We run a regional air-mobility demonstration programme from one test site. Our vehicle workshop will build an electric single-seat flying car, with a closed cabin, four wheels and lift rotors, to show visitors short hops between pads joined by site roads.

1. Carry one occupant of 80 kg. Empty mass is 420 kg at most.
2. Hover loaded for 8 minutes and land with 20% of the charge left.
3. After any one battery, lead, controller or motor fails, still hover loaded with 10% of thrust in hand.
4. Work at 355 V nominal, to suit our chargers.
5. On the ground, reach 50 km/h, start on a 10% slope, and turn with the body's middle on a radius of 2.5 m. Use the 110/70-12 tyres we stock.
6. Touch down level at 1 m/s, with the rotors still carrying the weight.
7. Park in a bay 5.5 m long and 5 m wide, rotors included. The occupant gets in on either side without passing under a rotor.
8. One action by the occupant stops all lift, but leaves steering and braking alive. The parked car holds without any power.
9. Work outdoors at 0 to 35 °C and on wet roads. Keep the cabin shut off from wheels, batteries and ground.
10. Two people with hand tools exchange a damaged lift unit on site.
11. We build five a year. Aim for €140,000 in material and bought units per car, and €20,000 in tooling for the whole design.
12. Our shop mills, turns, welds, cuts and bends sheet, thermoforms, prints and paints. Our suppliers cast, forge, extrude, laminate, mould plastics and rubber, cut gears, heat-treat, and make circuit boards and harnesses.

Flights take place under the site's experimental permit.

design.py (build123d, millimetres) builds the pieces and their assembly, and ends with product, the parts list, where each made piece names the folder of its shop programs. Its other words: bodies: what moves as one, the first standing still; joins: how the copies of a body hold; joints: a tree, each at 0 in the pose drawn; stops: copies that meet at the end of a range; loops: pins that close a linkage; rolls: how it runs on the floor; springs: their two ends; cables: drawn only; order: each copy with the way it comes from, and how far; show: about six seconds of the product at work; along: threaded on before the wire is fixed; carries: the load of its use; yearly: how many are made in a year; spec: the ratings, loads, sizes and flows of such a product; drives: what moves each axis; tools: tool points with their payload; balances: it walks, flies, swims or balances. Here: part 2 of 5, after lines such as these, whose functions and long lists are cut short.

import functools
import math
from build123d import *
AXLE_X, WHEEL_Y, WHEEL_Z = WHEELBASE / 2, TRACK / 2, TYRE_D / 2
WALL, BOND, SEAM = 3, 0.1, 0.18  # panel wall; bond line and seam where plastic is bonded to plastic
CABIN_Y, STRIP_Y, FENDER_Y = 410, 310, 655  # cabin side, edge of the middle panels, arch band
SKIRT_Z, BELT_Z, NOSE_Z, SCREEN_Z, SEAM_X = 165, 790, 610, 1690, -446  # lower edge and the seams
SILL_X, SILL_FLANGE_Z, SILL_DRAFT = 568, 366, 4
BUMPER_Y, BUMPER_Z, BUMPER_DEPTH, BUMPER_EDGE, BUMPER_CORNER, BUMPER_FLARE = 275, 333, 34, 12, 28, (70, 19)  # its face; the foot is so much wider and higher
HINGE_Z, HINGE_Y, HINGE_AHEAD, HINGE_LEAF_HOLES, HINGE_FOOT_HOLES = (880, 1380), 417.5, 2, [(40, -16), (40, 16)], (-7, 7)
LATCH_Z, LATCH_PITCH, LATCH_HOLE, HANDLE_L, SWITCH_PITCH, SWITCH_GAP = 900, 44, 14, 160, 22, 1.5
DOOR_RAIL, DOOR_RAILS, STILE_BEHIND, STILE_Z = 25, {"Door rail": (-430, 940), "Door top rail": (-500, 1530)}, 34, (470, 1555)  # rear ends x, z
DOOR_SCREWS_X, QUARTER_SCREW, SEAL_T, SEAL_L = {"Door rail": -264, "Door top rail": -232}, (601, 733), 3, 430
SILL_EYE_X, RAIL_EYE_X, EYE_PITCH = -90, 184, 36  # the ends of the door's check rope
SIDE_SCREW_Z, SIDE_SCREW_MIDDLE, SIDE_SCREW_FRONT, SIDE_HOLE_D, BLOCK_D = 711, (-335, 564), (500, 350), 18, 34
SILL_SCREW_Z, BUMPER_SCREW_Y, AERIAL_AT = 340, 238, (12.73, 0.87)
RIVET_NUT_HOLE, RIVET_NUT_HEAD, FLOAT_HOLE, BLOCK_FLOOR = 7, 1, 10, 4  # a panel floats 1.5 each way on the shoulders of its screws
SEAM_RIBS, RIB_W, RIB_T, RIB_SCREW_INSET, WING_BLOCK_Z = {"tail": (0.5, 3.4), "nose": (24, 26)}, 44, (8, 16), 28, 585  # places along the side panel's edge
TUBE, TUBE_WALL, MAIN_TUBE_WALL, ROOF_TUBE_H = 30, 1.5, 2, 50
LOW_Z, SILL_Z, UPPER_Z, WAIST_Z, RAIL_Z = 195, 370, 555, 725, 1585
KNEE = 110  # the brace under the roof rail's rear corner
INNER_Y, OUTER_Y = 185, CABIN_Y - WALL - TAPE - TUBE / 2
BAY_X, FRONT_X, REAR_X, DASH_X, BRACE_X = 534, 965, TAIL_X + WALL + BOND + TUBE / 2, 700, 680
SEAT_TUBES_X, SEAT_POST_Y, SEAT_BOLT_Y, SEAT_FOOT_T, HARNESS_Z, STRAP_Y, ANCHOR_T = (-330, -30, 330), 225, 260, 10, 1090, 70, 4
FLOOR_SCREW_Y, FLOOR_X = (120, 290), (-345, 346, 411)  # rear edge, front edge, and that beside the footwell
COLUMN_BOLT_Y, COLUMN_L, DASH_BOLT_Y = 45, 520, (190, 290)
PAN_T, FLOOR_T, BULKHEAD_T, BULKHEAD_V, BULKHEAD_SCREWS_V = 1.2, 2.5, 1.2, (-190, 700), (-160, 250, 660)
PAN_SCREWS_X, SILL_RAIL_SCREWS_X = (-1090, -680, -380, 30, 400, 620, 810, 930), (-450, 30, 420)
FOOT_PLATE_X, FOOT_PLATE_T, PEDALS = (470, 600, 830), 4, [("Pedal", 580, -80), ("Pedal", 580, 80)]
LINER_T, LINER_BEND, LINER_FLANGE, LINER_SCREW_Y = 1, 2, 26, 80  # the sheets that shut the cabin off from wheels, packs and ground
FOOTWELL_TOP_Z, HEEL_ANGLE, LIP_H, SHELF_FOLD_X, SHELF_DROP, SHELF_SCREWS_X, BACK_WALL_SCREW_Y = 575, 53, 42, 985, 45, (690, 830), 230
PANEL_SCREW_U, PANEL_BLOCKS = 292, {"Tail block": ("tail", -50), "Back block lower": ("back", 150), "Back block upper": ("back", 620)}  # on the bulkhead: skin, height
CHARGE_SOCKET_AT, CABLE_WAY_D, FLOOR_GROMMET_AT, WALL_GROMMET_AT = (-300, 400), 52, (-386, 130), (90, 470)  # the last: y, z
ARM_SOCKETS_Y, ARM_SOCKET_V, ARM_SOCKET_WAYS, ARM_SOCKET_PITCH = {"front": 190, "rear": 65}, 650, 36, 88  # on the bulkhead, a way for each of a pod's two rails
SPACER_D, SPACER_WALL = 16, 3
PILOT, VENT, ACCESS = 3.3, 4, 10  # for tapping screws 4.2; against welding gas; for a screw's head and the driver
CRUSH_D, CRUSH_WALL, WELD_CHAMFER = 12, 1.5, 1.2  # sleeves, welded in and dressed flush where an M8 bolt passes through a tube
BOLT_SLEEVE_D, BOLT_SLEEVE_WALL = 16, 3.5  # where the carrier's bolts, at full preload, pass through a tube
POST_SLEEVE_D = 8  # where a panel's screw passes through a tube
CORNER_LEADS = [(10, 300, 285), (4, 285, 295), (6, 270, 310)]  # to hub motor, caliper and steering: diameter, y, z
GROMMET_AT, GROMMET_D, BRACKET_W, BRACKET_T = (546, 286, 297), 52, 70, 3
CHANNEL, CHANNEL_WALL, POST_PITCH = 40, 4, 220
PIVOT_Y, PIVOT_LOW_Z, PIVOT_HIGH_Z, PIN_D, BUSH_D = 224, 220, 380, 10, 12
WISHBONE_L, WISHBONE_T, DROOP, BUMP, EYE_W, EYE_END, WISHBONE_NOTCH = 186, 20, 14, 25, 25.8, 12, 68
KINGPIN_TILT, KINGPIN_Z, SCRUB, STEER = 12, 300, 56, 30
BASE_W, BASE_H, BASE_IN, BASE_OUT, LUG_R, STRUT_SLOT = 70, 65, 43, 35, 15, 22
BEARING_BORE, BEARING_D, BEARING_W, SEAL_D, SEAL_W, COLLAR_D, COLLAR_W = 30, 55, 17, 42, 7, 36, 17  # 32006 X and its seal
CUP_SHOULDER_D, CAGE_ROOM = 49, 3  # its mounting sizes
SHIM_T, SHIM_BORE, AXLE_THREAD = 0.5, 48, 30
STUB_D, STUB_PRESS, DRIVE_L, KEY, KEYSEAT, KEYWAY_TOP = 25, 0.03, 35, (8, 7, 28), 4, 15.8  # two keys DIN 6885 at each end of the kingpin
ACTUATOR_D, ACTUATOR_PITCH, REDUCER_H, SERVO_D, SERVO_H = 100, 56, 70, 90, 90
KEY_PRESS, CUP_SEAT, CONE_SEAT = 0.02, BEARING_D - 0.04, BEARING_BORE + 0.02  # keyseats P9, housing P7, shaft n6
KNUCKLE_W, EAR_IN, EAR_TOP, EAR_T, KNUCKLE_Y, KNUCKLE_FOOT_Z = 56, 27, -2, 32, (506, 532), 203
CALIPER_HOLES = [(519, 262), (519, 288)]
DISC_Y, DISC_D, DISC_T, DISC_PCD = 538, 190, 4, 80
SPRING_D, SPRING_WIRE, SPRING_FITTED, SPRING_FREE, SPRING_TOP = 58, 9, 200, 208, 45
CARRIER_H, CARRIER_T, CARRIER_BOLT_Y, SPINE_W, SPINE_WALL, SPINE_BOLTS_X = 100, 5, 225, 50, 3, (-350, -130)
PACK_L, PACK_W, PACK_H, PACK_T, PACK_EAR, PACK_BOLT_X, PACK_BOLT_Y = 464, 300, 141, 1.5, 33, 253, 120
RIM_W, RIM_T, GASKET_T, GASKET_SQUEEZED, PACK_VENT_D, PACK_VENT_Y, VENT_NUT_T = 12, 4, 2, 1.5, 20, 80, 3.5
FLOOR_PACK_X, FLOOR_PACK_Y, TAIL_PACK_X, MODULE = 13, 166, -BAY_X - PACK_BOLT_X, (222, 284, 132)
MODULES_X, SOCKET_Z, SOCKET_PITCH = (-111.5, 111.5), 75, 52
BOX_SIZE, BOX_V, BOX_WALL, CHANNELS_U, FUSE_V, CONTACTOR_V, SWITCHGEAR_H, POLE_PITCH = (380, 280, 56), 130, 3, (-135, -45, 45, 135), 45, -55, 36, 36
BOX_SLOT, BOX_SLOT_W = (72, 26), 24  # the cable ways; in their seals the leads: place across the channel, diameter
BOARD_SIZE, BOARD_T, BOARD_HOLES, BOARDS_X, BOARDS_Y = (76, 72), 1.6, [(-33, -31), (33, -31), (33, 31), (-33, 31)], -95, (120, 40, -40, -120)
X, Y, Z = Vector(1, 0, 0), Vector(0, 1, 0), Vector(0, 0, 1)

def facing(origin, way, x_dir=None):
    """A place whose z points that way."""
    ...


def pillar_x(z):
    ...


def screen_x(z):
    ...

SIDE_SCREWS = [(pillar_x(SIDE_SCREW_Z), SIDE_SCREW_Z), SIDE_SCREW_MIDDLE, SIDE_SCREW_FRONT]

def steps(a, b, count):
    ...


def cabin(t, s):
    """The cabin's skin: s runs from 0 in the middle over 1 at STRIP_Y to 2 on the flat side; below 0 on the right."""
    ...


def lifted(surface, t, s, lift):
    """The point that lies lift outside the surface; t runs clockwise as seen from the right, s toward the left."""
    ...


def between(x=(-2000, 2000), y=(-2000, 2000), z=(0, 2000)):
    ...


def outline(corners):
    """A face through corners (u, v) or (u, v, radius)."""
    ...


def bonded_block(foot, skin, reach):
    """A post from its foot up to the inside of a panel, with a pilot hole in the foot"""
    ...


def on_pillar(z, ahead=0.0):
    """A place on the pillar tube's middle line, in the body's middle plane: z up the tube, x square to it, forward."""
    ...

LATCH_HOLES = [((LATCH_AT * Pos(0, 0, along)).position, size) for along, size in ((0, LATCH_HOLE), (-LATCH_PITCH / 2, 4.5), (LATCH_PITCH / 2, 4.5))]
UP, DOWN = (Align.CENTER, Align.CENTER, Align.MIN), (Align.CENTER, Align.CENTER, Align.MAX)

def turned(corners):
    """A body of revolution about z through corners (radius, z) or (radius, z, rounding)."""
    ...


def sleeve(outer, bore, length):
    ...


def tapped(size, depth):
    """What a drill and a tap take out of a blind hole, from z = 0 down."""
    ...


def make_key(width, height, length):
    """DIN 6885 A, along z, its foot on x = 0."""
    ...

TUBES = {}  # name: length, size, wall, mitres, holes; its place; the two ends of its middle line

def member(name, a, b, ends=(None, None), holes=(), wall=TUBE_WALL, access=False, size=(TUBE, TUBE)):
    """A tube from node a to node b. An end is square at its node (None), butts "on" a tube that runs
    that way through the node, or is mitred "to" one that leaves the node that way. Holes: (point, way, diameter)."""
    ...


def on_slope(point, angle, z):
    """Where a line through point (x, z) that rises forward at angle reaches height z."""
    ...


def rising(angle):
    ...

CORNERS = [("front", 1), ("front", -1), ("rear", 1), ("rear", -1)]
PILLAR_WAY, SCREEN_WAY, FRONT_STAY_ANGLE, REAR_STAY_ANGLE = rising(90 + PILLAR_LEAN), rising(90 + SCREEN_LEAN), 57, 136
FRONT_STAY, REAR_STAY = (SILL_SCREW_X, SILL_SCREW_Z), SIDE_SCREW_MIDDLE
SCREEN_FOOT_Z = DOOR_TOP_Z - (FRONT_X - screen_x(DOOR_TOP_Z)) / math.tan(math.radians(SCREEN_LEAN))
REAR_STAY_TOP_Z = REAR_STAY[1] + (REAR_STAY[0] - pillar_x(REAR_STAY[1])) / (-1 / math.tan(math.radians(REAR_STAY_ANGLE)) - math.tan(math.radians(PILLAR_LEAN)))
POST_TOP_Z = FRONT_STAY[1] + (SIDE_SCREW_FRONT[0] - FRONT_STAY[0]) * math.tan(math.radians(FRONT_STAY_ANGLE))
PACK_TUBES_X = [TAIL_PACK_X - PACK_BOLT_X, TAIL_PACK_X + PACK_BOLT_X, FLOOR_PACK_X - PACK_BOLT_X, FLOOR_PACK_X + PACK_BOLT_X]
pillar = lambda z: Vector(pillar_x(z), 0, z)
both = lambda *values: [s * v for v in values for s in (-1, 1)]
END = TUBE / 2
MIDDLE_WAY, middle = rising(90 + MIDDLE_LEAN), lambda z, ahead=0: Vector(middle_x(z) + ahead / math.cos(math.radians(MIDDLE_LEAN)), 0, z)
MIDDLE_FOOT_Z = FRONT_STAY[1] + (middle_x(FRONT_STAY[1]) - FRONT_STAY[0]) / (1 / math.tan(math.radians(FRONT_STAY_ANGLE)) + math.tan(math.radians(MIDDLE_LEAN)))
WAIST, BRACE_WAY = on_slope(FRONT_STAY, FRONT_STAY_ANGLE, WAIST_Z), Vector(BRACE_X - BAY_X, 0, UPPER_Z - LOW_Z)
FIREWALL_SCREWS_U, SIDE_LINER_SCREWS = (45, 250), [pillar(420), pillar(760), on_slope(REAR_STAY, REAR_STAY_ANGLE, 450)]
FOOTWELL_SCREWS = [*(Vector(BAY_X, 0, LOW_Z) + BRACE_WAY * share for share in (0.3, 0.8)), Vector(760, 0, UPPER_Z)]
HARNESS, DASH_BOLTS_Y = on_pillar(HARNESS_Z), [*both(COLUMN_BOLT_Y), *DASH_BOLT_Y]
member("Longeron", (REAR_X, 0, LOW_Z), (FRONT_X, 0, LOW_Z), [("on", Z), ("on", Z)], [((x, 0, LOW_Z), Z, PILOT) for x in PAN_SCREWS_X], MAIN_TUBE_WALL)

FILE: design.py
member("Sill tube", (-BAY_X - END, 0, LOW_Z), (BAY_X + END, 0, LOW_Z), holes=[((x, 0, LOW_Z), Z, PILOT) for x in SILL_RAIL_SCREWS_X])
member("Rear pillar tube", pillar(LOW_Z), pillar(RAIL_Z), [("on", X), ("to", X)], wall=MAIN_TUBE_WALL, holes=[
    *((pillar(z), Y, RIVET_NUT_HOLE) for z in (SILL_SCREW_Z, SIDE_SCREW_Z)), *((p, Y, PILOT) for p in SIDE_LINER_SCREWS[:2]),
    *((pillar(BELT_Z) + PILLAR_WAY * v, X, PILOT) for v in BULKHEAD_SCREWS_V), *((pillar(z) + PILLAR_WAY * v, X, PILOT) for z in HINGE_Z for v in HINGE_FOOT_HOLES)])
member("Roof rail", pillar(RAIL_Z), (screen_x(RAIL_Z), 0, RAIL_Z), [("to", -PILLAR_WAY), ("to", -SCREEN_WAY)], wall=MAIN_TUBE_WALL)
member("Knee", pillar(RAIL_Z - KNEE), pillar(RAIL_Z) + X * (KNEE + 20), [("on", PILLAR_WAY), ("on", X)])
member("Screen pillar tube", (screen_x(RAIL_Z), 0, RAIL_Z), (FRONT_X, 0, SCREEN_FOOT_Z), [("to", -X), ("to", -Z)])
member("Nose post", (FRONT_X, 0, LOW_Z), (FRONT_X, 0, SCREEN_FOOT_Z), [("on", X), ("to", SCREEN_WAY)], [((FRONT_X, 0, WING_BLOCK_Z), Y, POST_SLEEVE_D)])
member("Front stay", on_slope(FRONT_STAY, FRONT_STAY_ANGLE, LOW_Z), WAIST, [("on", X), ("to", X)],
       [((FRONT_STAY[0], 0, FRONT_STAY[1]), Y, RIVET_NUT_HOLE), *((WAIST - rising(FRONT_STAY_ANGLE) * u, X, PILOT) for u in FIREWALL_SCREWS_U)])
# It carries the latch, and takes the front arms' lift down to the sill, so that the roof rail isn't bent
member("Middle pillar tube", middle(MIDDLE_FOOT_Z), middle(RAIL_Z), [("on", rising(FRONT_STAY_ANGLE)), ("on", X)], [(middle(LATCH_Z) + MIDDLE_WAY * v, X, PILOT) for v in both(SWITCH_PITCH / 2)])
member("Waist rail", WAIST, (FRONT_X, 0, WAIST_Z), [("to", -rising(FRONT_STAY_ANGLE)), ("on", Z)], [((x, 0, WAIST_Z), Z, PILOT) for x in SHELF_SCREWS_X])
member("Door sill tube", pillar(SILL_Z), on_slope(FRONT_STAY, FRONT_STAY_ANGLE, SILL_Z), [("on", PILLAR_WAY), ("on", rising(FRONT_STAY_ANGLE))],
       [((SILL_EYE_X + x, 0, SILL_Z), Z, PILOT) for x in both(EYE_PITCH / 2)])
member("Rear stay", on_slope(REAR_STAY, REAR_STAY_ANGLE, SILL_Z), pillar(REAR_STAY_TOP_Z), [("on", X), ("on", PILLAR_WAY)], [((REAR_STAY[0], 0, REAR_STAY[1]), Y, RIVET_NUT_HOLE), (SIDE_LINER_SCREWS[2], Y, PILOT)])
member("Sill post", (SIDE_SCREW_FRONT[0], 0, LOW_Z), (SIDE_SCREW_FRONT[0], 0, POST_TOP_Z), [("on", X), ("on", rising(FRONT_STAY_ANGLE))], [((SIDE_SCREW_FRONT[0], 0, SIDE_SCREW_FRONT[1]), Y, RIVET_NUT_HOLE)])
member("Rear upper rail", (-AXLE_X - POST_PITCH / 2 - CHANNEL / 2, 0, UPPER_Z), pillar(UPPER_Z), [None, ("on", Z)])
member("Front upper rail", (BRACE_X - 45, 0, UPPER_Z), (FRONT_X, 0, UPPER_Z), [None, ("on", Z)], [(FOOTWELL_SCREWS[2], Y, PILOT)])
member("Brace", (BAY_X, 0, LOW_Z), (BRACE_X, 0, UPPER_Z), [("on", X), ("on", X)], [(p, Y, PILOT) for p in FOOTWELL_SCREWS[:2]])
# Across the body, drawn at x = 0, z = 0
member("Rear cross tube", (0, -BUMPER_Y, 0), (0, BUMPER_Y, 0), holes=[((0, y, 0), X, 6.6) for y in both(BUMPER_SCREW_Y)])
member("Front cross tube", (0, -OUTER_Y - END, 0), (0, OUTER_Y + END, 0), holes=[((0, 0, 0), X, 4.5)], access=True)
member("Inner cross tube", (0, -INNER_Y, 0), (0, INNER_Y, 0), [("on", X), ("on", X)],
       [*(((0, y, 0), Z, CRUSH_D) for y in both(PACK_BOLT_Y, FLOOR_PACK_Y - PACK_BOLT_Y)), *(((0, y, 0), X, PILOT) for y in both(LINER_SCREW_Y))])
member("Outrigger", (0, INNER_Y, 0), (0, OUTER_Y, 0), [("on", X), ("on", X)], [((0, FLOOR_PACK_Y + PACK_BOLT_Y, 0), Z, CRUSH_D)])
member("Upper cross tube", (0, -OUTER_Y, 0), (0, OUTER_Y, 0), [("on", X), ("on", X)], [((0, 0, 0), X, 4.5), *(((0, y, 0), X, PILOT) for y in both(BACK_WALL_SCREW_Y))], MAIN_TUBE_WALL, access=True)
member("Seat tube", (0, -OUTER_Y, 0), (0, OUTER_Y, 0), [("on", X), ("on", X)],
       [*(((0, y, 0), Z, CRUSH_D) for y in both(SEAT_BOLT_Y)), *(((0, y, 0), Z, PILOT) for y in both(*FLOOR_SCREW_Y)), *(((0, y, 0), X, PILOT) for y in both(BACK_WALL_SCREW_Y))])
member("Harness tube", (0, -OUTER_Y, 0), (0, OUTER_Y, 0), [("on", X), ("on", X)], [((0, y, 0), Z, CRUSH_D) for y in both(STRAP_Y)], MAIN_TUBE_WALL)
member("Dash tube", (0, -OUTER_Y, 0), (0, OUTER_Y, 0), [("on", X), ("on", X)], [((0, y, 0), Z, CRUSH_D) for y in DASH_BOLTS_Y])
member("Roof cross tube", (0, -OUTER_Y, 0), (0, OUTER_Y, 0), [("on", X), ("on", X)], [((0, y, 0), Z, BOLT_SLEEVE_D) for y in (0, *both(CARRIER_BOLT_Y))], MAIN_TUBE_WALL, size=(TUBE, ROOF_TUBE_H))
FRAME_TUBES = list(TUBES)
# The door's frame, welded of aluminium
member("Door stile", *(middle(z, -STILE_BEHIND) for z in STILE_Z), holes=[(p, Y, size) for p, size in LATCH_HOLES], size=(DOOR_RAIL, DOOR_RAIL))
for rail_, eyes_ in zip(DOOR_RAILS, (both(EYE_PITCH / 2), [])):
    x_, z_ = DOOR_RAILS[rail_]
    member(rail_, (x_, 0, z_), middle(z_, -STILE_BEHIND), [None, ("on", MIDDLE_WAY)], [((DOOR_SCREWS_X[rail_], 0, z_), Y, PILOT), *(((RAIL_EYE_X + x, 0, z_), Z, PILOT) for x in eyes_)], size=(DOOR_RAIL, DOOR_RAIL))

PIVOT_OUT = PIVOT_Y - INNER_Y - END  # from a channel's back to its pivot holes
POST_LENGTH, POST_HOLES = UPPER_Z - LOW_Z + TUBE, [z - LOW_Z + END for z in (PIVOT_LOW_Z, PIVOT_HIGH_Z, UPPER_Z)]  # the top one lets a key reach the strut's screw


def channel(length, holes):
    """Along z from 0, its back on y = 0, open toward +y."""
    with BuildPart() as part:
        with Locations((0, CHANNEL / 2, 0)):
            Box(CHANNEL, CHANNEL, length, align=UP)
        with Locations((0, CHANNEL / 2 + CHANNEL_WALL, 0)):
            Box(CHANNEL - 2 * CHANNEL_WALL, CHANNEL, length, align=UP, mode=Mode.SUBTRACT)
        with Locations(*(facing((0, PIVOT_OUT, z), X) for z in holes)):
            Hole(PIN_D / 2, CHANNEL)
    return part.part


def make_wishbone_post():
    return channel(POST_LENGTH, POST_HOLES)


def make_strut_bracket():
    return channel(TUBE, [END])


def make_crush_sleeve():
    return sleeve(CRUSH_D, CRUSH_D - 2 * CRUSH_WALL, TUBE)


def make_post_sleeve():
    return sleeve(POST_SLEEVE_D, POST_SLEEVE_D - 2 * CRUSH_WALL, TUBE)


def make_roof_sleeve():
    return sleeve(BOLT_SLEEVE_D, BOLT_SLEEVE_D - 2 * BOLT_SLEEVE_WALL, ROOF_TUBE_H)


def make_threaded_sleeve():
    """Takes a bolt of the seat or the harness; it is tapped M8 after welding."""
    return sleeve(CRUSH_D, 8, TUBE)


def make_cable_bracket():
    """Stands on an outrigger and holds a corner's cables before they loop to the wheel; drawn about its grommet."""
    half, foot = BRACKET_W / 2, LOW_Z + END - GROMMET_AT[2]
    with BuildPart() as part:
        with BuildSketch():
            add(outline([(-half, foot), (half, foot), (half, half, 24), (-half, half, 24)]))
            Circle(GROMMET_D / 2, mode=Mode.SUBTRACT)
        extrude(amount=BRACKET_T)
    return part.part


def make_cable_grommet():
    r = GROMMET_D / 2
    with BuildPart() as part:
        add(turned([(0, -4), (r - 1, -4), (r, -2), (r, BRACKET_T), (r + 3, BRACKET_T), (r + 3, BRACKET_T + 3), (0, BRACKET_T + 3)]))
        for diameter, y, z in CORNER_LEADS:
            with Locations((y - GROMMET_AT[1], z - GROMMET_AT[2])):
                Hole(diameter / 2, 10)
    return part.part


def make_edge_grommet(thickness):
    r = CABLE_WAY_D / 2
    return turned([(r - 3, -2), (r - 1, -2), (r, 0), (r, thickness), (r + 3, thickness), (r + 3, thickness + 2), (r - 3, thickness + 2, 1.5)])


# Through the cabin's walls: hole, grams, and the leads: diameter, and place from the grommet's middle
LEAD_GROMMETS = {
    "Wall grommet": (CABLE_WAY_D, 11, [(5, -12, 0), (5, -4, 0), (5, 4, 0), (5, 12, 0)]),
    "Left floor grommet": (CABLE_WAY_D, 11, [(8, 0, 4.5), (8, 0, -13.5), (7, 0, -4.5), (7, 0, 13.5), (4, 12, 0), (4, -14, 0)]),
    "Right floor grommet": (CABLE_WAY_D, 11, [(8, 0, -4.5), (8, 0, 13.5), (7, 0, 4.5), (7, 0, -13.5)]),
    "Strap grommet": (10, 1, [(4, 0, 0)])}


def make_lead_grommet(name):
    """It fits tightly round each lead."""
    hole, _, leads = LEAD_GROMMETS[name]
    r = hole / 2
    with BuildPart() as part:
        add(turned([(0, -2), (r - 1, -2), (r, 0), (r, LINER_T), (r + 3, LINER_T), (r + 3, LINER_T + 2), (0, LINER_T + 2)]))
        for diameter, x, y in leads:
            with Locations((x, y)):
                Hole(diameter / 2, 10)
    return part.part


# ======== Bought electrics: cases with two tapped holes in their foot
def make_case(size, fins=0):
    with BuildPart() as part:
        with BuildSketch():
            RectangleRounded(*size[:2], 6)
        extrude(amount=size[2])
        if fins:
            with Locations((0, 0, size[2])), GridLocations(0, size[1] / (fins + 1), 1, fins):
                Box(size[0], 5, 16, mode=Mode.SUBTRACT)
        with Locations(*((x, 0, 0) for x in foot_holes(size))):
            Cylinder(2.5, 12, align=UP, mode=Mode.SUBTRACT)
    return part.part


def foot_holes(size):
    return both(size[0] / 2 - 14)


CASES = {"Wheel controller": (150, 100, 45), "Converter": (200, 110, 45), "Backup battery": (150, 98, 70), "Rangefinder": (70, 36, 28),
         "Flight computer": (150, 100, 38), "Pedal": (110, 70, 24), "Flight stick": (100, 90, 150), "Switch box": (110, 90, 190), "Fuse box": (120, 80, 45)}
PAN_UNITS = [*(("Wheel controller", x, y) for x in (400, -387) for y in both(288)), ("Converter", -387, -85), ("Converter", -387, 85),
             ("Backup battery", 360, 90), ("Rangefinder", 390, -90)]
FLOOR_UNITS = [("Flight computer", -240, 0), *(("Fuse box", -250, y) for y in both(130)), ("Flight stick", 130, -310), ("Switch box", 50, 310)]


def make_pedal():
    with BuildPart() as part:
        add(make_case(CASES["Pedal"]))
        with BuildSketch(Plane.XZ):
            add(outline([(-45, 20), (-25, 20), (70, 175), (60, 182)]))
        extrude(amount=30, both=True)
    return part.part


def make_flight_stick():
    with BuildPart() as part:
        add(make_case(CASES["Flight stick"]))
        add(turned([(0, 150), (36, 150), (12, 195), (12, 225), (20, 235), (17, 310), (24, 335), (14, 350), (0, 350)]))
    return part.part


def sheet(corners, thickness, holes):
    """A flat blank; holes (x, y, diameter)."""
    with BuildPart() as part:
        with BuildSketch():
            add(outline(corners))
            for x, y, diameter in holes:
                with Locations((x, y)):
                    Circle(diameter / 2, mode=Mode.SUBTRACT)
        extrude(amount=thickness)
    return part.part


def mirrored(half):
    return half + [(x, -y, *r) for x, y, *r in half[::-1]]


def unit_holes(units):
    return [(x + offset_, y, 5.5) for name, x, y in units for offset_ in foot_holes(CASES[name])]


PAN_SCREWS = [(x, y) for x in PAN_SCREWS_X for y in both(INNER_Y)] + [(x, y) for x in SILL_RAIL_SCREWS_X for y in both(OUTER_Y)]
FLOOR_PACK_BOLTS = [(x, y) for x in PACK_TUBES_X[2:] for y in both(FLOOR_PACK_Y - PACK_BOLT_Y, FLOOR_PACK_Y + PACK_BOLT_Y)]
TAIL_PACK_BOLTS = [(x, y) for x in PACK_TUBES_X[:2] for y in both(PACK_BOLT_Y)]
FLOOR_SCREWS, STANDOFFS = [(SEAT_TUBES_X[2], y) for y in both(*FLOOR_SCREW_Y)], [(BOARDS_X + x, at + y) for at in BOARDS_Y for x, y in BOARD_HOLES]
SEAT_BOLTS = [(x, y) for x in SEAT_TUBES_X[:2] for y in both(SEAT_BOLT_Y)]
BULKHEAD = on_pillar(BELT_Z, -END) * facing((0, 0, 0), -X, -Y)  # x to the right, y up the pillar, z rearward
BULKHEAD_SCREWS = [(u, v) for u in both(OUTER_Y) for v in BULKHEAD_SCREWS_V]
LEDGE = BULKHEAD * Pos(0, BULKHEAD_V[1], BULKHEAD_T) * facing((0, 0, 0), -Y, Z)  # from the bulkhead's top to the skin; x rearward, y to the left, z down
LEDGE_FLANGE, LEDGE_GAP, LEDGE_SEAL, LEDGE_WAY = 22, 3, (12, 6), (12, 320)  # its foam: width, height; where a bonding strap passes: x, y
LEDGE_SCREWS = [(u, BULKHEAD_V[1] - LEDGE_FLANGE / 2) for u in both(70, 210, 350)]
FUSE_SIZE, CONTACTOR_SIZE = (90, 70, SWITCHGEAR_H), (70, 70, SWITCHGEAR_H)
SWITCHGEAR_SCREWS = [(u, v + along) for u in CHANNELS_U for v, size in ((FUSE_V, FUSE_SIZE), (CONTACTOR_V, CONTACTOR_SIZE)) for along in foot_holes(size)]
LINK_HOLES_V = (CONTACTOR_V + CONTACTOR_SIZE[0] / 2 - 12, FUSE_V - FUSE_SIZE[0] / 2 + 12)
LID_SCREWS = [(u, v) for u in both(BOX_SIZE[0] / 2 - 6) for v in both(BOX_SIZE[1] / 2 - 6)]
FOOT_PLATE_SCREWS = [(x, y) for x, y in PAN_SCREWS if FOOT_PLATE_X[1] < x < FOOT_PLATE_X[2]]
ARM_SOCKETS = {(end, side): (-side * ARM_SOCKETS_Y[end], ARM_SOCKET_V) for end, side in CORNERS}
PAN_Z, DECK_Z, FLOOR_Z, DASH_Z = LOW_Z - END, LOW_Z + END, SILL_Z + END + FLOOR_T, WAIST_Z + END + LINER_T
FOOTWELL_Y, FOOTWELL_Z, TOE_X, HEEL_TOP_X = INNER_Y - END - LINER_T, DECK_Z + FOOT_PLATE_T, AXLE_X - END, FLOOR_X[1] + 1.5  # inside of its walls, its floor, its two ends
HEEL_L = (FLOOR_Z - FOOTWELL_Z) / math.sin(math.radians(HEEL_ANGLE))
HEEL_X = HEEL_TOP_X + HEEL_L * math.cos(math.radians(HEEL_ANGLE))
FLANGE_SCREW = LINER_FLANGE - 10  # from a fold to the screws in its flange
FOOTWELL_FLOOR_SCREWS = [(x, y) for x in (HEEL_X + FLANGE_SCREW, TOE_X - FLANGE_SCREW) for y in both(LINER_SCREW_Y + 60)]


def make_belly_pan():
    narrow, wide, bay = INNER_Y + END, OUTER_Y + END - 2, BAY_X + END
    corners = mirrored([(REAR_X, narrow, 5), (-bay, narrow, 20), (-bay, wide, 10), (bay, wide, 10), (bay, narrow, 20), (FRONT_X + END, narrow, 5)])
    window = [(x, y, 20) for name, x, y in PAN_UNITS if name == "Rangefinder"]
    return sheet(corners, PAN_T, [*((*p, 4.8) for p in PAN_SCREWS), *((*p, 9) for p in FLOOR_PACK_BOLTS + TAIL_PACK_BOLTS), *unit_holes(PAN_UNITS), *window])


def make_cabin_floor():
    (rear, front, ear), half = FLOOR_X, OUTER_Y - END - 2
    corners = mirrored([(rear, half, 10), (ear, half, 10), (ear, FOOTWELL_Y, 3), (front, FOOTWELL_Y, 0.5)])
    return sheet(corners, FLOOR_T, [*((*p, 4.8) for p in FLOOR_SCREWS), *((*p, 9) for p in SEAT_BOLTS), *unit_holes(FLOOR_UNITS), *((*p, 4.2) for p in STANDOFFS)])


def make_foot_plate():
    """Carries the pedals, and the feet, on the longerons."""
    (rear, step, front), half = FOOT_PLATE_X, INNER_Y + END - 4
    corners = mirrored([(rear, FOOTWELL_Y - 1, 4), (step, FOOTWELL_Y - 1, 4), (step, half, 8), (front, half, 8)])
    return sheet(corners, FOOT_PLATE_T, [*((*p, 4.8) for p in FOOT_PLATE_SCREWS), *unit_holes(PEDALS), *((x, y, 12) for _, x, y in PEDALS), *((*p, 5) for p in FOOTWELL_FLOOR_SCREWS)])


# ======== The cabin's walls. Each is drawn unfolded, to the sharp edges of its face z = 0: corners, holes, folds
def fold_at(x, half, way, angle):
    """A fold across a blank; its flange lies toward way."""
    return (x, way * half), (x, -way * half), angle


def strip(start, finish, half):
    return mirrored([(start, half, 3), (finish, half, 3)])


FIREWALL = Location(Plane(WAIST + rising(90 + FRONT_STAY_ANGLE) * END, x_dir=-rising(FRONT_STAY_ANGLE), z_dir=rising(90 + FRONT_STAY_ANGLE)))  # on the front stays; x down the slope
TOE_BOARD, HEEL_BOARD = facing((TOE_X, 0, 0), -X, Z), facing((HEEL_TOP_X, 0, FLOOR_Z), rising(90 - HEEL_ANGLE), rising(-HEEL_ANGLE))
BACK_WALL_X, BACK_WALL_FOOT_Z = pillar_x(UPPER_Z) + END, FLOOR_Z - LINER_T
down_firewall = lambda z: (FIREWALL.position.Z - z) / math.sin(math.radians(FRONT_STAY_ANGLE))
under_firewall = lambda z, gap: (FIREWALL * Pos(down_firewall(z), 0, 0)).position.X + gap / math.sin(math.radians(FRONT_STAY_ANGLE))
LAP_U = down_firewall(FOOTWELL_TOP_Z) - LINER_T / math.tan(math.radians(FRONT_STAY_ANGLE))  # the toe board's last fold, behind the firewall
LAP_SCREWS = [(LAP_U - 34, y) for y in both(LINER_SCREW_Y)]


def firewall_blank():
    """Its lips lie behind the quarter panels; the legs pass through its notch."""
    side, narrow, top, pillar_u, foot, notch = CABIN_Y - WALL, OUTER_Y - END - 2, -7, down_firewall(MIDDLE_FOOT_Z + 44), down_firewall(FLOOR_Z) - 1.5, FOOTWELL_Y - 0.5
    corners = mirrored([(top, side + LIP_H, 5), (pillar_u - 42, side + LIP_H, 10), (pillar_u, side + 12, 5), (pillar_u, narrow, 3), (foot, narrow, 3), (foot, notch, 3), (LAP_U - 6, notch, 3)])
    screw_ = (FIREWALL.inverse() * Pos(QUARTER_SCREW[0], 0, QUARTER_SCREW[1])).position
    holes = [*((u, y, 4.8) for u in FIREWALL_SCREWS_U for y in both(OUTER_Y)), *((screw_.X, y, 5.5) for y in both(side + screw_.Z)), *((*p, 5.5) for p in LAP_SCREWS)]
    return corners, holes, [((top, side), (pillar_u, side), 90), ((pillar_u, -side), (top, -side), 90)]


def toe_board_blank():
    """The footwell's front wall and its roof."""
    half, lap = FOOTWELL_Y - 0.5, FOOTWELL_TOP_Z + TOE_X - under_firewall(FOOTWELL_TOP_Z, LINER_T)
    holes = [*((FOOTWELL_Z - FLANGE_SCREW, y, 5.5) for _, y in FOOTWELL_FLOOR_SCREWS[:2]), *((UPPER_Z, y, 4.8) for y in both(LINER_SCREW_Y)), *((lap + LAP_U - u, y, 5.5) for u, y in LAP_SCREWS)]
    return strip(FOOTWELL_Z - LINER_FLANGE, lap + 46, half), holes, [fold_at(lap, half, 1, FRONT_STAY_ANGLE - 180), fold_at(FOOTWELL_Z, half, -1, 90), fold_at(FOOTWELL_TOP_Z, half, 1, 90)]


def heel_board_blank():
    half = FOOTWELL_Y - 0.5
    holes = [*((SEAT_TUBES_X[2] - HEEL_TOP_X, y, 4.8) for y in both(FLOOR_SCREW_Y[0])), *((HEEL_L + FLANGE_SCREW, y, 5.5) for _, y in FOOTWELL_FLOOR_SCREWS[:2])]
    return strip(-LINER_FLANGE - 2, HEEL_L + LINER_FLANGE, half), holes, [fold_at(0, half, -1, -HEEL_ANGLE), fold_at(HEEL_L, half, 1, HEEL_ANGLE)]


def dash_shelf_blank():
    """From the firewall's top over the dash tube, and down to the windscreen's foot."""
    wide, narrow, post = OUTER_Y + END - 1, OUTER_Y - END - 2, FRONT_X - END - 6
    corners = mirrored([(FIREWALL.position.X, wide, 3), (post, wide, 3), (post, narrow, 3), *((SHELF_FOLD_X + reach, y, 20) for reach, y in ((124, narrow), (156, 300), (174, 110)))])
    return corners, [*((x, y, 4.8) for x in SHELF_SCREWS_X for y in both(OUTER_Y)), *((DASH_X, y, 9) for y in DASH_BOLTS_Y)], [fold_at(SHELF_FOLD_X, narrow, 1, -SHELF_DROP)]


def lower_bulkhead_blank():
    """From the rear seat tube back, and up to the bulkhead."""
    half, top, lip = OUTER_Y - END - 2, UPPER_Z + END + 5, BACK_WALL_FOOT_Z - (SEAT_TUBES_X[0] - END - LINER_T - BACK_WALL_X)
    ways = [(WALL_GROMMET_AT[1], -WALL_GROMMET_AT[0]), *((BACK_WALL_FOOT_Z + BACK_WALL_X - FLOOR_GROMMET_AT[0], y) for y in both(FLOOR_GROMMET_AT[1]))]
    holes = [*((x, y, 4.8) for x in (UPPER_Z, lip - BACK_WALL_FOOT_Z + SILL_Z) for y in both(BACK_WALL_SCREW_Y)), *((*p, CABLE_WAY_D) for p in ways)]
    return strip(lip - LINER_FLANGE, top + 46, half), holes, [fold_at(lip, half, -1, -90), fold_at(top, half, 1, -55), fold_at(BACK_WALL_FOOT_Z, half, -1, 90)]


def setback(angle):
    """From a fold's sharp edge to where its radius begins."""
    return (LINER_BEND + (LINER_T if angle > 0 else 0)) * math.tan(math.radians(abs(angle)) / 2)


def make_folded(corners, holes, folds):
    """Folds (from, to, angle), the outermost first: what lies to the left of the line turns up."""
    with BuildPart() as part:
        add(sheet(corners, LINER_T, holes))
        for start, end, angle in folds:
            edge, length, back = facing(start, Z, Vector(end) - Vector(start)), math.dist(start, end), setback(angle)
            beyond = lambda y: edge * between((-0.5, length + 0.5), (y, 2000), (-2000, 2000))
            flange, centre = part.part & beyond(back), LINER_BEND + LINER_T if angle > 0 else -LINER_BEND
            add(beyond(-back), mode=Mode.SUBTRACT)
            section = Face(Wire.make_polygon([(x, -back, z) for x, z in ((0, 0), (length, 0), (length, LINER_T), (0, LINER_T))]))
            add(edge * Solid.revolve(section, abs(angle), Axis((0, -back, centre), X * math.copysign(1, angle))))
            add(edge * Rot(angle, 0, 0) * edge.inverse() * flange)
    return part.part


def make_footwell_wall():
    """Flat, in x and z of the body."""
    foot, ear = FOOTWELL_Z + 0.5, FLOOR_Z - FLOOR_T - 0.5
    corners = [(FLOOR_X[1], ear, 1), (HEEL_X - 6, foot, 3), (TOE_X - 1, foot, 3), (TOE_X - 1, FOOTWELL_TOP_Z, 3), *((under_firewall(z, 0.5), z, 3) for z in (FOOTWELL_TOP_Z, ear))]
    return sheet(corners, LINER_T, [(p.X, p.Z, 4.8) for p in FOOTWELL_SCREWS])


def make_side_liner():
    """Flat, in x and z of the body: it shuts the rear wheel's house off, behind the door's foot."""
    low, high = SILL_FLANGE_Z + 2, BELT_Z - 4
    corners = [(pillar_x(low) - 11, low, 5), (-115, low, 3), (-260, 640, 100), (-385, high, 20), (pillar_x(high) - 11, high, 5)]
    return sheet(corners, LINER_T, [*((p.X, p.Z, 4.8) for p in SIDE_LINER_SCREWS), *((*p, 15) for p in SIDE_SCREWS[:2])])


# ======== Bulkhead and distribution box
def make_bulkhead():
    half = OUTER_Y + 10
    corners = [(-half, BULKHEAD_V[0], 8), (half, BULKHEAD_V[0], 8), (half, BULKHEAD_V[1], 8), (-half, BULKHEAD_V[1], 8)]
    panel_screws, (socket_u, socket_v) = [(u, v) for u in both(PANEL_SCREW_U) for _, v in PANEL_BLOCKS.values()], CHARGE_SOCKET_AT
    return sheet(corners, BULKHEAD_T, [*((*p, 4.8) for p in BULKHEAD_SCREWS + panel_screws), *((u, BOX_V + v, 5.5) for u, v in SWITCHGEAR_SCREWS), *((*p, 5.5) for p in LEDGE_SCREWS),
                                       (socket_u, socket_v, 30), *((socket_u, socket_v + v, 5.5) for v in both(SOCKET_PITCH / 2)),
                                       *((u + by, v, size) for u, v in ARM_SOCKETS.values() for pitch, size in ((ARM_SOCKET_WAYS, 27), (ARM_SOCKET_PITCH, 5.5)) for by in both(pitch / 2))])


def ledge_edge(start, inset):
    """Half of the line that runs inset inside the cabin's skin, in the ledge's plane: from start on the flat side to the middle."""
    points = [(start, CABIN_Y - inset)]
    for s in steps(1.9, 0.1, 18):
        low, high = 2.5, 5.5
        for _ in range(30):
            t = (low + high) / 2
            p = (LEDGE.inverse() * Pos(lifted(cabin, t, s, -inset))).position
            low, high = (t, high) if p.Z > 0 else (low, t)
        points.append((p.X, p.Y))
    return points


def bulkhead_ledge_blank():
    """It stays clear of the skin, so that the back panel comes off; its foam closes the rest."""
    inset = WALL + LEDGE_GAP
    half = CABIN_Y - inset
    corners = mirrored([(-LEDGE_FLANGE, half, 3), *ledge_edge(5, inset)])
    holes = [*((v - BULKHEAD_V[1], u, 5.5) for u, v in LEDGE_SCREWS), *((LEDGE_WAY[0], y, LEAD_GROMMETS["Strap grommet"][0]) for y in both(LEDGE_WAY[1]))]
    return corners, holes, [fold_at(0, half, -1, 90)]


def make_ledge_seal():
    """Foam along the ledge's edge, drawn unsqueezed: it reaches 1 into the skin."""
    width, height = LEDGE_SEAL
    outer, inner = (mirrored(ledge_edge(-BULKHEAD_T, inset)) for inset in (WALL - 1, WALL - 1 + width))
    return sheet(outer + inner[::-1], height, [])


def make_panel_block(name, side):
    """Bonded behind the back or tail panel, and screwed to the bulkhead from the cabin, so that the panel comes off."""
    skin, v = PANEL_BLOCKS[name]
    return bonded_block(BULKHEAD * Pos(-side * PANEL_SCREW_U, v, BULKHEAD_T), skin, 220)


def make_distribution_case():
    width, length, height = BOX_SIZE
    with BuildPart() as part:
        with BuildSketch():
            RectangleRounded(width, length, 7)
        extrude(amount=height)
        with BuildSketch(Plane.XY.offset(BOX_WALL)):
            RectangleRounded(width - 2 * BOX_WALL, length - 2 * BOX_WALL, 4)
            with Locations(*LID_SCREWS):
                Circle(7, mode=Mode.SUBTRACT)
            with GridLocations(CHANNELS_U[1] - CHANNELS_U[0], 0, 3, 1):
                Rectangle(BOX_WALL, length, mode=Mode.SUBTRACT)
        extrude(amount=height, mode=Mode.SUBTRACT)
        with Locations(*SWITCHGEAR_SCREWS):
            Hole(2.75, 2 * BOX_WALL)
        with Locations(*((*p, height) for p in LID_SCREWS)):
            Hole(PILOT / 2, 16)
        for v in both(length / 2):  # cable ways
            with BuildSketch(Plane.XZ.offset(v)), Locations(*((u, BOX_SLOT_W) for u in CHANNELS_U)):
                SlotOverall(*BOX_SLOT)
            extrude(amount=2 * BOX_WALL, both=True, mode=Mode.SUBTRACT)
    return part.part


def make_distribution_lid():
    with BuildPart() as part:
        with BuildSketch():
            RectangleRounded(*BOX_SIZE[:2], 7)
            with Locations(*LID_SCREWS):
                Circle(2.4, mode=Mode.SUBTRACT)
        extrude(amount=2)
    return part.part


def make_box_seal(leads):
    """Fills a cable way of the box and grips its leads; z = 0 on the box's outer face."""
    with BuildPart() as part:
        with BuildSketch():
            SlotOverall(*BOX_SLOT)
        extrude(amount=-2 * BOX_WALL)
        with BuildSketch():
            SlotOverall(BOX_SLOT[0] + 6, BOX_SLOT[1] + 6)
        extrude(amount=4)
        for across_, diameter in leads:
            with Locations((across_, 0)):
                Hole(diameter / 2)
    return part.part


def make_arm_socket():
    """Behind the bulkhead, whose rear face is z = 0; its two ways stand through into the cabin."""
    with BuildPart() as part:
        with BuildSketch():
            RectangleRounded(ARM_SOCKET_PITCH + 16, 40, 6)
        extrude(amount=4)
        Box(ARM_SOCKET_WAYS + 32, 40, 34, align=UP)
        with GridLocations(ARM_SOCKET_WAYS, 0, 2, 1):
            Cylinder(13, 20, align=DOWN)
        with GridLocations(ARM_SOCKET_PITCH, 0, 2, 1):
            Hole(2.75)
    return part.part


def terminals(size, end):
    return [(end * (size[0] / 2 - 12), y) for y in both(POLE_PITCH / 2)]


def make_switchgear(size, end):
    """Two poles; the M6 terminals for the links lie at one end."""
    with BuildPart() as part:
        add(make_case(size))
        with Locations(*((*p, size[2]) for p in terminals(size, end))):
            Hole(3, 12)
    return part.part


def make_copper_link():
    span = LINK_HOLES_V[1] - LINK_HOLES_V[0]
    return sheet(mirrored([(x, 10, 3) for x in both(span / 2 + 11)]), 3, [(x, 0, 6.6) for x in both(span / 2)])


def make_stop_board():
    return sheet(mirrored([(x, BOARD_SIZE[1] / 2, 3) for x in both(BOARD_SIZE[0] / 2)]), BOARD_T, [(*p, 3.2) for p in BOARD_HOLES])


def make_standoff():
    return sleeve(4.2, 3, 8)


# ======== Battery packs
PACK_BEND = 2 * PACK_T  # inside radius
PACK_WALL_H = PACK_H - PACK_T - GASKET_SQUEEZED - RIM_T
RIM_X, RIM_Y = PACK_L / 2 + RIM_W / 2, PACK_W / 2 + RIM_W / 2  # the lines of the cover's screws
END_SCREWS = [(x, y) for x in both(RIM_X) for y in both(RIM_Y / 3)]
COVER_SCREWS = [(x, y) for x in steps(-RIM_X, RIM_X, 4) for y in both(RIM_Y)] + END_SCREWS
TRAY_HOLES = [*((x, y, 9) for x in both(PACK_BOLT_X) for y in both(PACK_BOLT_Y)), *((*p, 9) for p in END_SCREWS)]  # for its bolts, and for the screw heads of a pack below


def make_pack_tray():
    half, outer, top = PACK_W / 2, PACK_BEND + PACK_T, PACK_WALL_H
    with BuildPart() as part:
        with BuildSketch(Plane.YZ):
            add(outline([(-half, top), (-half, 0, outer), (half, 0, outer), (half, top), (half - PACK_T, top), (half - PACK_T, PACK_T, PACK_BEND), (PACK_T - half, PACK_T, PACK_BEND), (PACK_T - half, top)]))
        extrude(amount=PACK_L / 2 + PACK_EAR, both=True)
        with Locations(*((x, y) for x, y, _ in TRAY_HOLES)):
            Hole(4.5)
    return part.part


def make_pack_end():
    """Welded tight into the tray; x across the pack, y up."""
    half = PACK_W / 2 - PACK_T
    corners = [(-half, PACK_T, PACK_BEND), (half, PACK_T, PACK_BEND), (half, PACK_WALL_H), (-half, PACK_WALL_H)]
    return sheet(corners, PACK_T, [(0, SOCKET_Z, 30), *((x, SOCKET_Z, 5.5) for x in both(SOCKET_PITCH / 2)), (PACK_VENT_Y, SOCKET_Z, PACK_VENT_D + 0.4)])


def pack_lid(thickness, hole):
    return sheet(mirrored([(x, PACK_W / 2 + RIM_W, 6) for x in both(PACK_L / 2 + RIM_W)]), thickness, [(*p, hole) for p in COVER_SCREWS])


def make_pack_rim():
    """Welded on the walls, and then tapped M4."""
    with BuildPart() as part:
        add(pack_lid(RIM_T, 4))
        Box(PACK_L - 2 * PACK_T, PACK_W - 2 * PACK_T, 2 * RIM_T, mode=Mode.SUBTRACT)
    return part.part


def make_pack_gasket():
    """A whole mat, which also insulates the cover from the cells' tabs."""
    return pack_lid(GASKET_T, 4.5)


def make_pack_cover():
    return pack_lid(PACK_T, 4.5)


def make_pack_vent():
    r = PACK_VENT_D / 2
    return turned([(0, -7), (r, -7), (r, 0), (14, 0), (14, 6, 2), (0, 6)])

def make_vent_nut():
    with BuildPart() as part:
        with BuildSketch():
            RegularPolygon(12, 6, major_radius=False)
            Circle(PACK_VENT_D / 2, mode=Mode.SUBTRACT)
        extrude(amount=VENT_NUT_T)
    return part.part


def make_cell_module():
    with BuildPart() as part:
        Box(*MODULE[:2], MODULE[2] - 12, align=UP)
        with GridLocations(0, MODULE[1] / 12, 1, 12):  # the tabs of each four cells, under their sense board
            Box(MODULE[0] - 30, 16, MODULE[2], align=UP)
    return part.part


def make_pack_socket():
    with BuildPart() as part:
        with BuildSketch():
            RectangleRounded(SOCKET_PITCH + 16, 44, 6)
        extrude(amount=4)
        Cylinder(17, 22, align=UP)
        Cylinder(14.5, 4, align=DOWN)
        with GridLocations(SOCKET_PITCH, 0, 2, 1):
            Hole(2.75)
    return part.part


def make_service_plug():
    with BuildPart() as part:
        add(make_pack_socket())
        with Locations((0, 0, 22)):
            Box(10, 40, 9, align=UP)
    return part.part


def make_pack_spacer():
    return sleeve(SPACER_D, SPACER_D - 2 * SPACER_WALL, PACK_H - PACK_T)


# ======== Seat and controls
def make_seat():
    back = lambda z, ahead: (pillar_x(z) + ahead, z - FLOOR_Z)
    with BuildPart() as part:
        with BuildSketch(Plane.XZ):
            add(outline([(*back(490, 45), 50), (90, 120, 20), (90, 190, 35), (*back(545, 135), 50), (*back(1130, 125), 80), (*back(1330, 105), 25), (*back(1330, 45), 25)]))
        extrude(amount=200, both=True)
        for y in both(220):  # bolsters
            with BuildSketch(Plane.XZ.offset(y)):
                add(outline([(*back(490, 45), 50), (70, 120, 20), (60, 225, 40), (*back(610, 215), 70), (*back(1040, 185), 60), (*back(1110, 45), 20)]))
            extrude(amount=22, both=True)
        for y in both(STRAP_Y):  # shoulder straps, anchored on the harness tube
            with BuildSketch(Plane.XZ.offset(y)):
                add(outline([back(640, 120), back(640, 137), back(1090, 129), back(1090, 110)]))
            extrude(amount=24, both=True)
            with Locations(Pos(0, y, -FLOOR_Z) * HARNESS * Pos(0, 0, END)):
                with Locations((20, 0)):
                    Box(66, 48, ANCHOR_T, align=UP)
                Hole(4.5, 10)
        for y in both(SEAT_POST_Y + 18):  # lap straps, anchored on the rear feet
            with BuildSketch(Plane.XZ.offset(y)):
                add(outline([(SEAT_TUBES_X[0] - END, 5), (SEAT_TUBES_X[0] + END, 5), (-225, 215), (-265, 215)]))
            extrude(amount=2, both=True)
        with Locations(*((x, 0, 0) for x in SEAT_TUBES_X[:2])):
            with GridLocations(0, 2 * SEAT_POST_Y, 1, 2):
                Box(30, 20, 125, align=UP)
            with GridLocations(0, SEAT_POST_Y + SEAT_BOLT_Y + 10, 1, 2):
                Box(30, SEAT_BOLT_Y - SEAT_POST_Y + 30, SEAT_FOOT_T, align=UP)
        with Locations(*SEAT_BOLTS):
            Hole(4.5, SEAT_FOOT_T + 1)
    return part.part


def dash_foot(pitch):
    """A foot on the dash tube, with two tapped holes M8."""
    with BuildPart() as part:
        Box(30, pitch + 30, 24, align=UP)
        with GridLocations(0, pitch, 1, 2):
            Cylinder(4, 18, align=UP, mode=Mode.SUBTRACT)
    return part.part


def make_hand_wheel():
    with BuildPart() as part:
        add(dash_foot(2 * COLUMN_BOLT_Y))
        with Locations(facing((10, 0, 44), rising(150), Y)):
            Cylinder(30, 150, align=UP)
            Cylinder(14, COLUMN_L, align=UP)
            with Locations((0, 0, COLUMN_L)):
                Torus(135, 14)
                Box(270, 36, 12)
                Cylinder(45, 36)
    return part.part


def make_display():
    with BuildPart() as part:
        add(dash_foot(DASH_BOLT_Y[1] - DASH_BOLT_Y[0]))
        with Locations(Pos(0, 0, 20) * Rot(0, -35, 0)):
            Box(14, 40, 70, align=UP)
            with Locations((0, -10, 50)):
                Box(22, 200, 120, align=UP)
    return part.part


def make_switch_box():
    """A console beside the seat, under the left hand."""
    with BuildPart() as part:
        add(make_case(CASES["Switch box"]))
        with Locations((0, 0, CASES["Switch box"][2])):
            with Locations((-22, 0)):  # the stop button in its guard
                add(turned([(0, 0), (27, 0), (27, 30), (24, 30), (24, 3), (10, 3), (10, 16), (20, 16), (18, 26), (0, 28)]))
            with Locations((32, 0)), GridLocations(0, 28, 1, 3):  # key, arm, land
                Cylinder(11, 10, align=UP)
    return part.part


# ======== Wheel corner, drawn for the left side with the axle at x = 0, but for tyre and cover
KINGPIN = Pos(0, WHEEL_Y - SCRUB - KINGPIN_Z * math.tan(math.radians(KINGPIN_TILT)), KINGPIN_Z) * Rot(KINGPIN_TILT, 0, 0)
WHEEL = facing((0, WHEEL_Y, WHEEL_Z), Y, X)  # z outward, y down
WISHBONES = [Pos(0, PIVOT_Y, z) * Rot(-DROOP, 0, 0) for z in (PIVOT_LOW_Z, PIVOT_HIGH_Z)]
OUTER_PIVOTS = [(at * Pos(0, WISHBONE_L, 0)).position for at in WISHBONES]
LUGS = [(p.Y, p.Z) for p in ((KINGPIN.inverse() * Pos(p)).position for p in OUTER_PIVOTS)]  # in the steering base
STRUT_TOP = Vector(0, PIVOT_Y, UPPER_Z)
STRUT = facing(STRUT_TOP, OUTER_PIVOTS[1] - STRUT_TOP, X)
STRUT_L = (OUTER_PIVOTS[1] - STRUT_TOP).length
STROKE = STRUT_L - ((WISHBONES[1] * Rot(BUMP, 0, 0) * Pos(0, WISHBONE_L, 0)).position - STRUT_TOP).length
FORK, FORK_GAP = 50, BASE_W / 2 + 1.1  # half widths of a wishbone's fork: outside, and inside over the bushes' flanges
LOWER_BEARING_Z = SEAL_W + CAGE_ROOM
UPPER_BEARING_Z = LOWER_BEARING_Z + BEARING_W + COLLAR_W
KEYS_Z = (EAR_TOP - EAR_T / 2, UPPER_BEARING_Z + BEARING_W + DRIVE_L - KEY[2] / 2 - 2)
ACTUATOR_HOLES = [(x, y) for x in both(ACTUATOR_PITCH / 2) for y in both(ACTUATOR_PITCH / 2)]


def wishbone_outline():
    inner, outer, notch = (POST_PITCH - EYE_W) / 2, (POST_PITCH + EYE_W) / 2, WISHBONE_L - WISHBONE_NOTCH
    half = [(inner - 37, notch - 26, 15), (inner, 26, 20), (inner, -EYE_END, 2), (outer, -EYE_END, 2), (outer, 22, 20), (FORK, WISHBONE_L - 22, 20),
            (FORK, WISHBONE_L + EYE_END, 2), (FORK_GAP, WISHBONE_L + EYE_END, 2), (FORK_GAP, notch, 8)]
    return outline(half + [(-x, *rest) for x, *rest in half[::-1]])


def make_wishbone():
    with BuildPart() as part:
        with BuildSketch():
            add(wishbone_outline())
        extrude(amount=WISHBONE_T / 2, both=True)
        for y, diameter in ((0, BUSH_D), (WISHBONE_L, PIN_D)):
            with Locations(facing((0, y, 0), X)):
                Hole(diameter / 2, POST_PITCH)
    return part.part


def base_outline():
    (low_y, low_z), (high_y, high_z) = LUGS
    return outline([(BASE_OUT, 0, 3), (BASE_OUT, BASE_H, 1), (high_y - LUG_R, BASE_H, LUG_R), (high_y - LUG_R, high_z - LUG_R, LUG_R - 1), (-BASE_IN - 22, high_z - LUG_R - 12, 12),
                    (-BASE_IN - 22, -30, 40), (low_y - LUG_R, low_z + 6, LUG_R), (low_y - LUG_R, low_z - LUG_R, LUG_R), (low_y + 10, low_z - LUG_R, LUG_R), (-BASE_IN, -42, 40), (-BASE_IN, 0, 10)])


SLOT_END = LUGS[1][0] + LUG_R + 1


def make_steering_base():
    with BuildPart() as part:
        with BuildSketch(Plane.YZ):
            add(base_outline())
        extrude(amount=BASE_W / 2, both=True)
        with Locations((0, 0, BASE_H)):
            CounterBoreHole(SEAL_D / 2, CUP_SHOULDER_D / 2, BASE_H - SEAL_W, BASE_H)
            Cylinder(CUP_SEAT / 2, BASE_H - LOWER_BEARING_Z, align=DOWN, mode=Mode.SUBTRACT)
            with Locations(*ACTUATOR_HOLES):
                add(tapped(6, 14), mode=Mode.SUBTRACT)
        with BuildSketch(Plane.XY.offset(LUGS[1][1] - LUG_R - 1)), Locations((0, SLOT_END - 30)):  # for the strut's eye
            RectangleRounded(STRUT_SLOT, 60, 6)
        extrude(amount=40, mode=Mode.SUBTRACT)
        with Locations(*(facing((0, *lug), X) for lug in LUGS)):
            Hole(BUSH_D / 2, BASE_W)
    return part.part


def kingpin_steps():
    """Diameter, from, to."""
    collar, top = LOWER_BEARING_Z + BEARING_W, UPPER_BEARING_Z + BEARING_W
    return [(STUB_D + STUB_PRESS, EAR_TOP - EAR_T + 0.5, EAR_TOP), (CONE_SEAT, EAR_TOP, collar), (COLLAR_D, collar, UPPER_BEARING_Z),
            (CONE_SEAT, UPPER_BEARING_Z, top), (STUB_D - 0.01, top, top + DRIVE_L)]


def kingpin_profile(stock=0.0):
    """Radius, z, with a lead-in of 0.8 at each end and on each seat; stock is left on the seats, which are ground."""
    rows, points = kingpin_steps(), []
    for i, (diameter, low, high) in enumerate(rows):
        more = 0 if diameter == COLLAR_D else stock
        r, lead = diameter / 2 + more, 0.8 + more
        points += [(r - lead, low), (r, low + lead)] if i < 2 else [(r, low)]
        points += [(r, high - lead), (r - lead, high)] if i > 2 else [(r, high)]
    return points


def make_kingpin():
    """From bar that comes quenched and tempered."""
    profile, keyseat = kingpin_profile(), make_key(KEY[0] - KEY_PRESS, *KEY[1:])
    with BuildPart() as part:
        add(turned([(0, profile[0][1]), *profile, (0, profile[-1][1])]))
        with Locations(facing((0, 0, profile[0][1]), -Z)):
            add(tapped(8, 20), mode=Mode.SUBTRACT)
        with PolarLocations(STUB_D / 2 - KEYSEAT, 2), Locations(*((0, 0, z) for z in KEYS_Z)):
            add(keyseat, mode=Mode.SUBTRACT)
    return part.part


def knuckle_outline():
    """In y and z of the corner: an upright plate for the axle, and an ear square to the kingpin."""
    ear = lambda y, z: tuple((KINGPIN * Pos(0, y, z)).position)[1:]
    along = lambda y, z: (y, ear(0, z)[1] + (y - ear(0, z)[0]) * math.tan(math.radians(KINGPIN_TILT)))
    inner, outer = KNUCKLE_Y
    return outline([(inner, KNUCKLE_FOOT_Z, 3), (outer, KNUCKLE_FOOT_Z, 3), (*along(outer, EAR_TOP), 3), (*ear(-EAR_IN, EAR_TOP), 2), (*ear(-EAR_IN, EAR_TOP - EAR_T), 2), (*along(inner, EAR_TOP - EAR_T), 5.2)])


def make_knuckle():
    with BuildPart() as part:
        with BuildSketch(Plane.YZ):
            add(knuckle_outline())
        extrude(amount=KNUCKLE_W / 2, both=True)
        for at, depth, keyways in ((KINGPIN * Pos(0, 0, EAR_TOP), EAR_T, 2), (facing((0, KNUCKLE_Y[1], WHEEL_Z), Y, Z), KNUCKLE_Y[1] - KNUCKLE_Y[0], 1)):
            with BuildSketch(Plane(at)):
                Circle(STUB_D / 2)
                with PolarLocations(KEYWAY_TOP / 2, keyways):
                    Rectangle(KEYWAY_TOP, KEY[0])
            extrude(amount=-depth, mode=Mode.SUBTRACT)
        with Locations(*(facing((KNUCKLE_W / 2, *hole), X) for hole in CALIPER_HOLES)):
            add(tapped(8, 14), mode=Mode.SUBTRACT)
    return part.part


def make_kingpin_washer():
    return sleeve(29, 9, 3)


def make_bearing_cone():
    """32006 X, with its rollers and cage; its wide face is on top."""
    return turned([(BEARING_BORE / 2, 0), (20, 0), (20, -1.5), (21.7, -1.5), (25.8, 13), (25.8, 15.5), (21.5, 15.5), (21.5, BEARING_W), (BEARING_BORE / 2, BEARING_W)])


def make_bearing_cup():
    return turned([(22.2, 0), (BEARING_D / 2, 0), (BEARING_D / 2, 13), (25.87, 13)])


def make_shaft_seal():
    return turned([(BEARING_BORE / 2, 0), (SEAL_D / 2, 0), (SEAL_D / 2, SEAL_W - 0.5), (19.5, SEAL_W - 0.5), (19.5, 2), (17, 2), (17, 5), (BEARING_BORE / 2, 5)])


def make_flanged_bush(length):
    """ISO 3547; z = 0 under its flange."""
    return turned([(PIN_D / 2 + 0.02, 1), (9, 1), (9, 0), (BUSH_D / 2, 0), (BUSH_D / 2, 1 - length), (PIN_D / 2 + 0.02, 1 - length)])


SPIGOT = BASE_H - UPPER_BEARING_Z - BEARING_W - SHIM_T


def make_bearing_shim():
    """Its thickness is chosen on assembly, to take the play out of the kingpin's bearings."""
    return sleeve(BEARING_D - 0.2, SHIM_BORE, SHIM_T)


def make_steering_actuator():
    """Reducer, servo with brake, encoder and driver; z = 0 on the steering base. Its spigot presses the shim on the upper bearing's cup."""
    top = REDUCER_H + SERVO_H
    with BuildPart() as part:
        add(turned([(0, 0), (ACTUATOR_D / 2, 0, 3), (ACTUATOR_D / 2, REDUCER_H), (SERVO_D / 2, REDUCER_H), (SERVO_D / 2, top, 6), (0, top)]))
        Cylinder(CUP_SEAT / 2 - 0.02, SPIGOT, align=DOWN)
        add(turned([(0, -SPIGOT), (SHIM_BORE / 2, -SPIGOT), (SHIM_BORE / 2, 2), (27.1, 2), (27.1, 36.1), (0, 36.1)]), mode=Mode.SUBTRACT)
        with Locations(*((*p, top) for p in ACTUATOR_HOLES)):
            CounterBoreHole(3.3, 6.5, SERVO_H)
    return part.part


def make_steering_output():
    with BuildPart() as part:
        add(turned([(0, 36), (0, 33), (STUB_D / 2, 33), (STUB_D / 2, -0.5), (19, -0.5), (19, 2.1), (27, 2.1), (27, 36)]))
        with Locations((0, 0, -1)):
            Box(2 * KEYWAY_TOP, KEY[0], 34, align=UP, mode=Mode.SUBTRACT)
    return part.part


def strut_eye(width):
    with BuildPart() as part:
        Cylinder(12, min(width, 16), rotation=(0, 90, 0))
        Cylinder(8, width, rotation=(0, 90, 0))
    return part.part


DAMPER_L, PISTON_T = 170, 10


def make_damper():
    """z runs from the upper eye toward the lower one."""
    floor = DAMPER_L - 8
    with BuildPart() as part:
        add(turned([(0, 0), (8, 0), (8, 22), (17, 30), (17, SPRING_TOP - 6), (SPRING_D / 2 + 1, SPRING_TOP - 6), (SPRING_D / 2 + 1, SPRING_TOP), (19, SPRING_TOP), (19, DAMPER_L), (6.03, DAMPER_L),
                    (6.03, floor), (14.03, floor), (14.03, floor - PISTON_T - STROKE), (0, floor - PISTON_T - STROKE)]))
        add(strut_eye(CHANNEL - 2 * CHANNEL_WALL - 0.5))
        with Locations(Rot(0, 90, 0)):
            Hole(PIN_D / 2 + 0.02, CHANNEL)
    return part.part


def make_damper_rod():
    floor, seat = DAMPER_L - 8, SPRING_TOP + SPRING_FITTED
    with BuildPart() as part:
        add(turned([(0, floor - PISTON_T), (14, floor - PISTON_T), (14, floor), (6, floor), (6, seat - 6), (19, seat - 6), (19, seat), (SPRING_D / 2 + 1, seat), (SPRING_D / 2 + 1, seat + 4), (7, seat + 8), (7, STRUT_L), (0, STRUT_L)]))
        with Locations((0, 0, STRUT_L)):
            add(strut_eye(STRUT_SLOT - 0.2))
        with Locations(facing((0, 0, STRUT_L), X)):
            Hole(PIN_D / 2 + 0.02, CHANNEL)
    return part.part


def make_spring():
    return sleeve(SPRING_D, SPRING_D - 2 * SPRING_WIRE, SPRING_FITTED)


SHOULDER, AXLE_NUT_Z, DISC_Z = KNUCKLE_Y[1] - WHEEL_Y, KNUCKLE_Y[0] - WHEEL_Y, DISC_Y - WHEEL_Y  # along the wheel's axis
on_circle = lambda diameter, count, start=0: [(diameter / 2 * math.cos(a), diameter / 2 * math.sin(a)) for a in (math.radians(start + 360 * i / count) for i in range(count))]
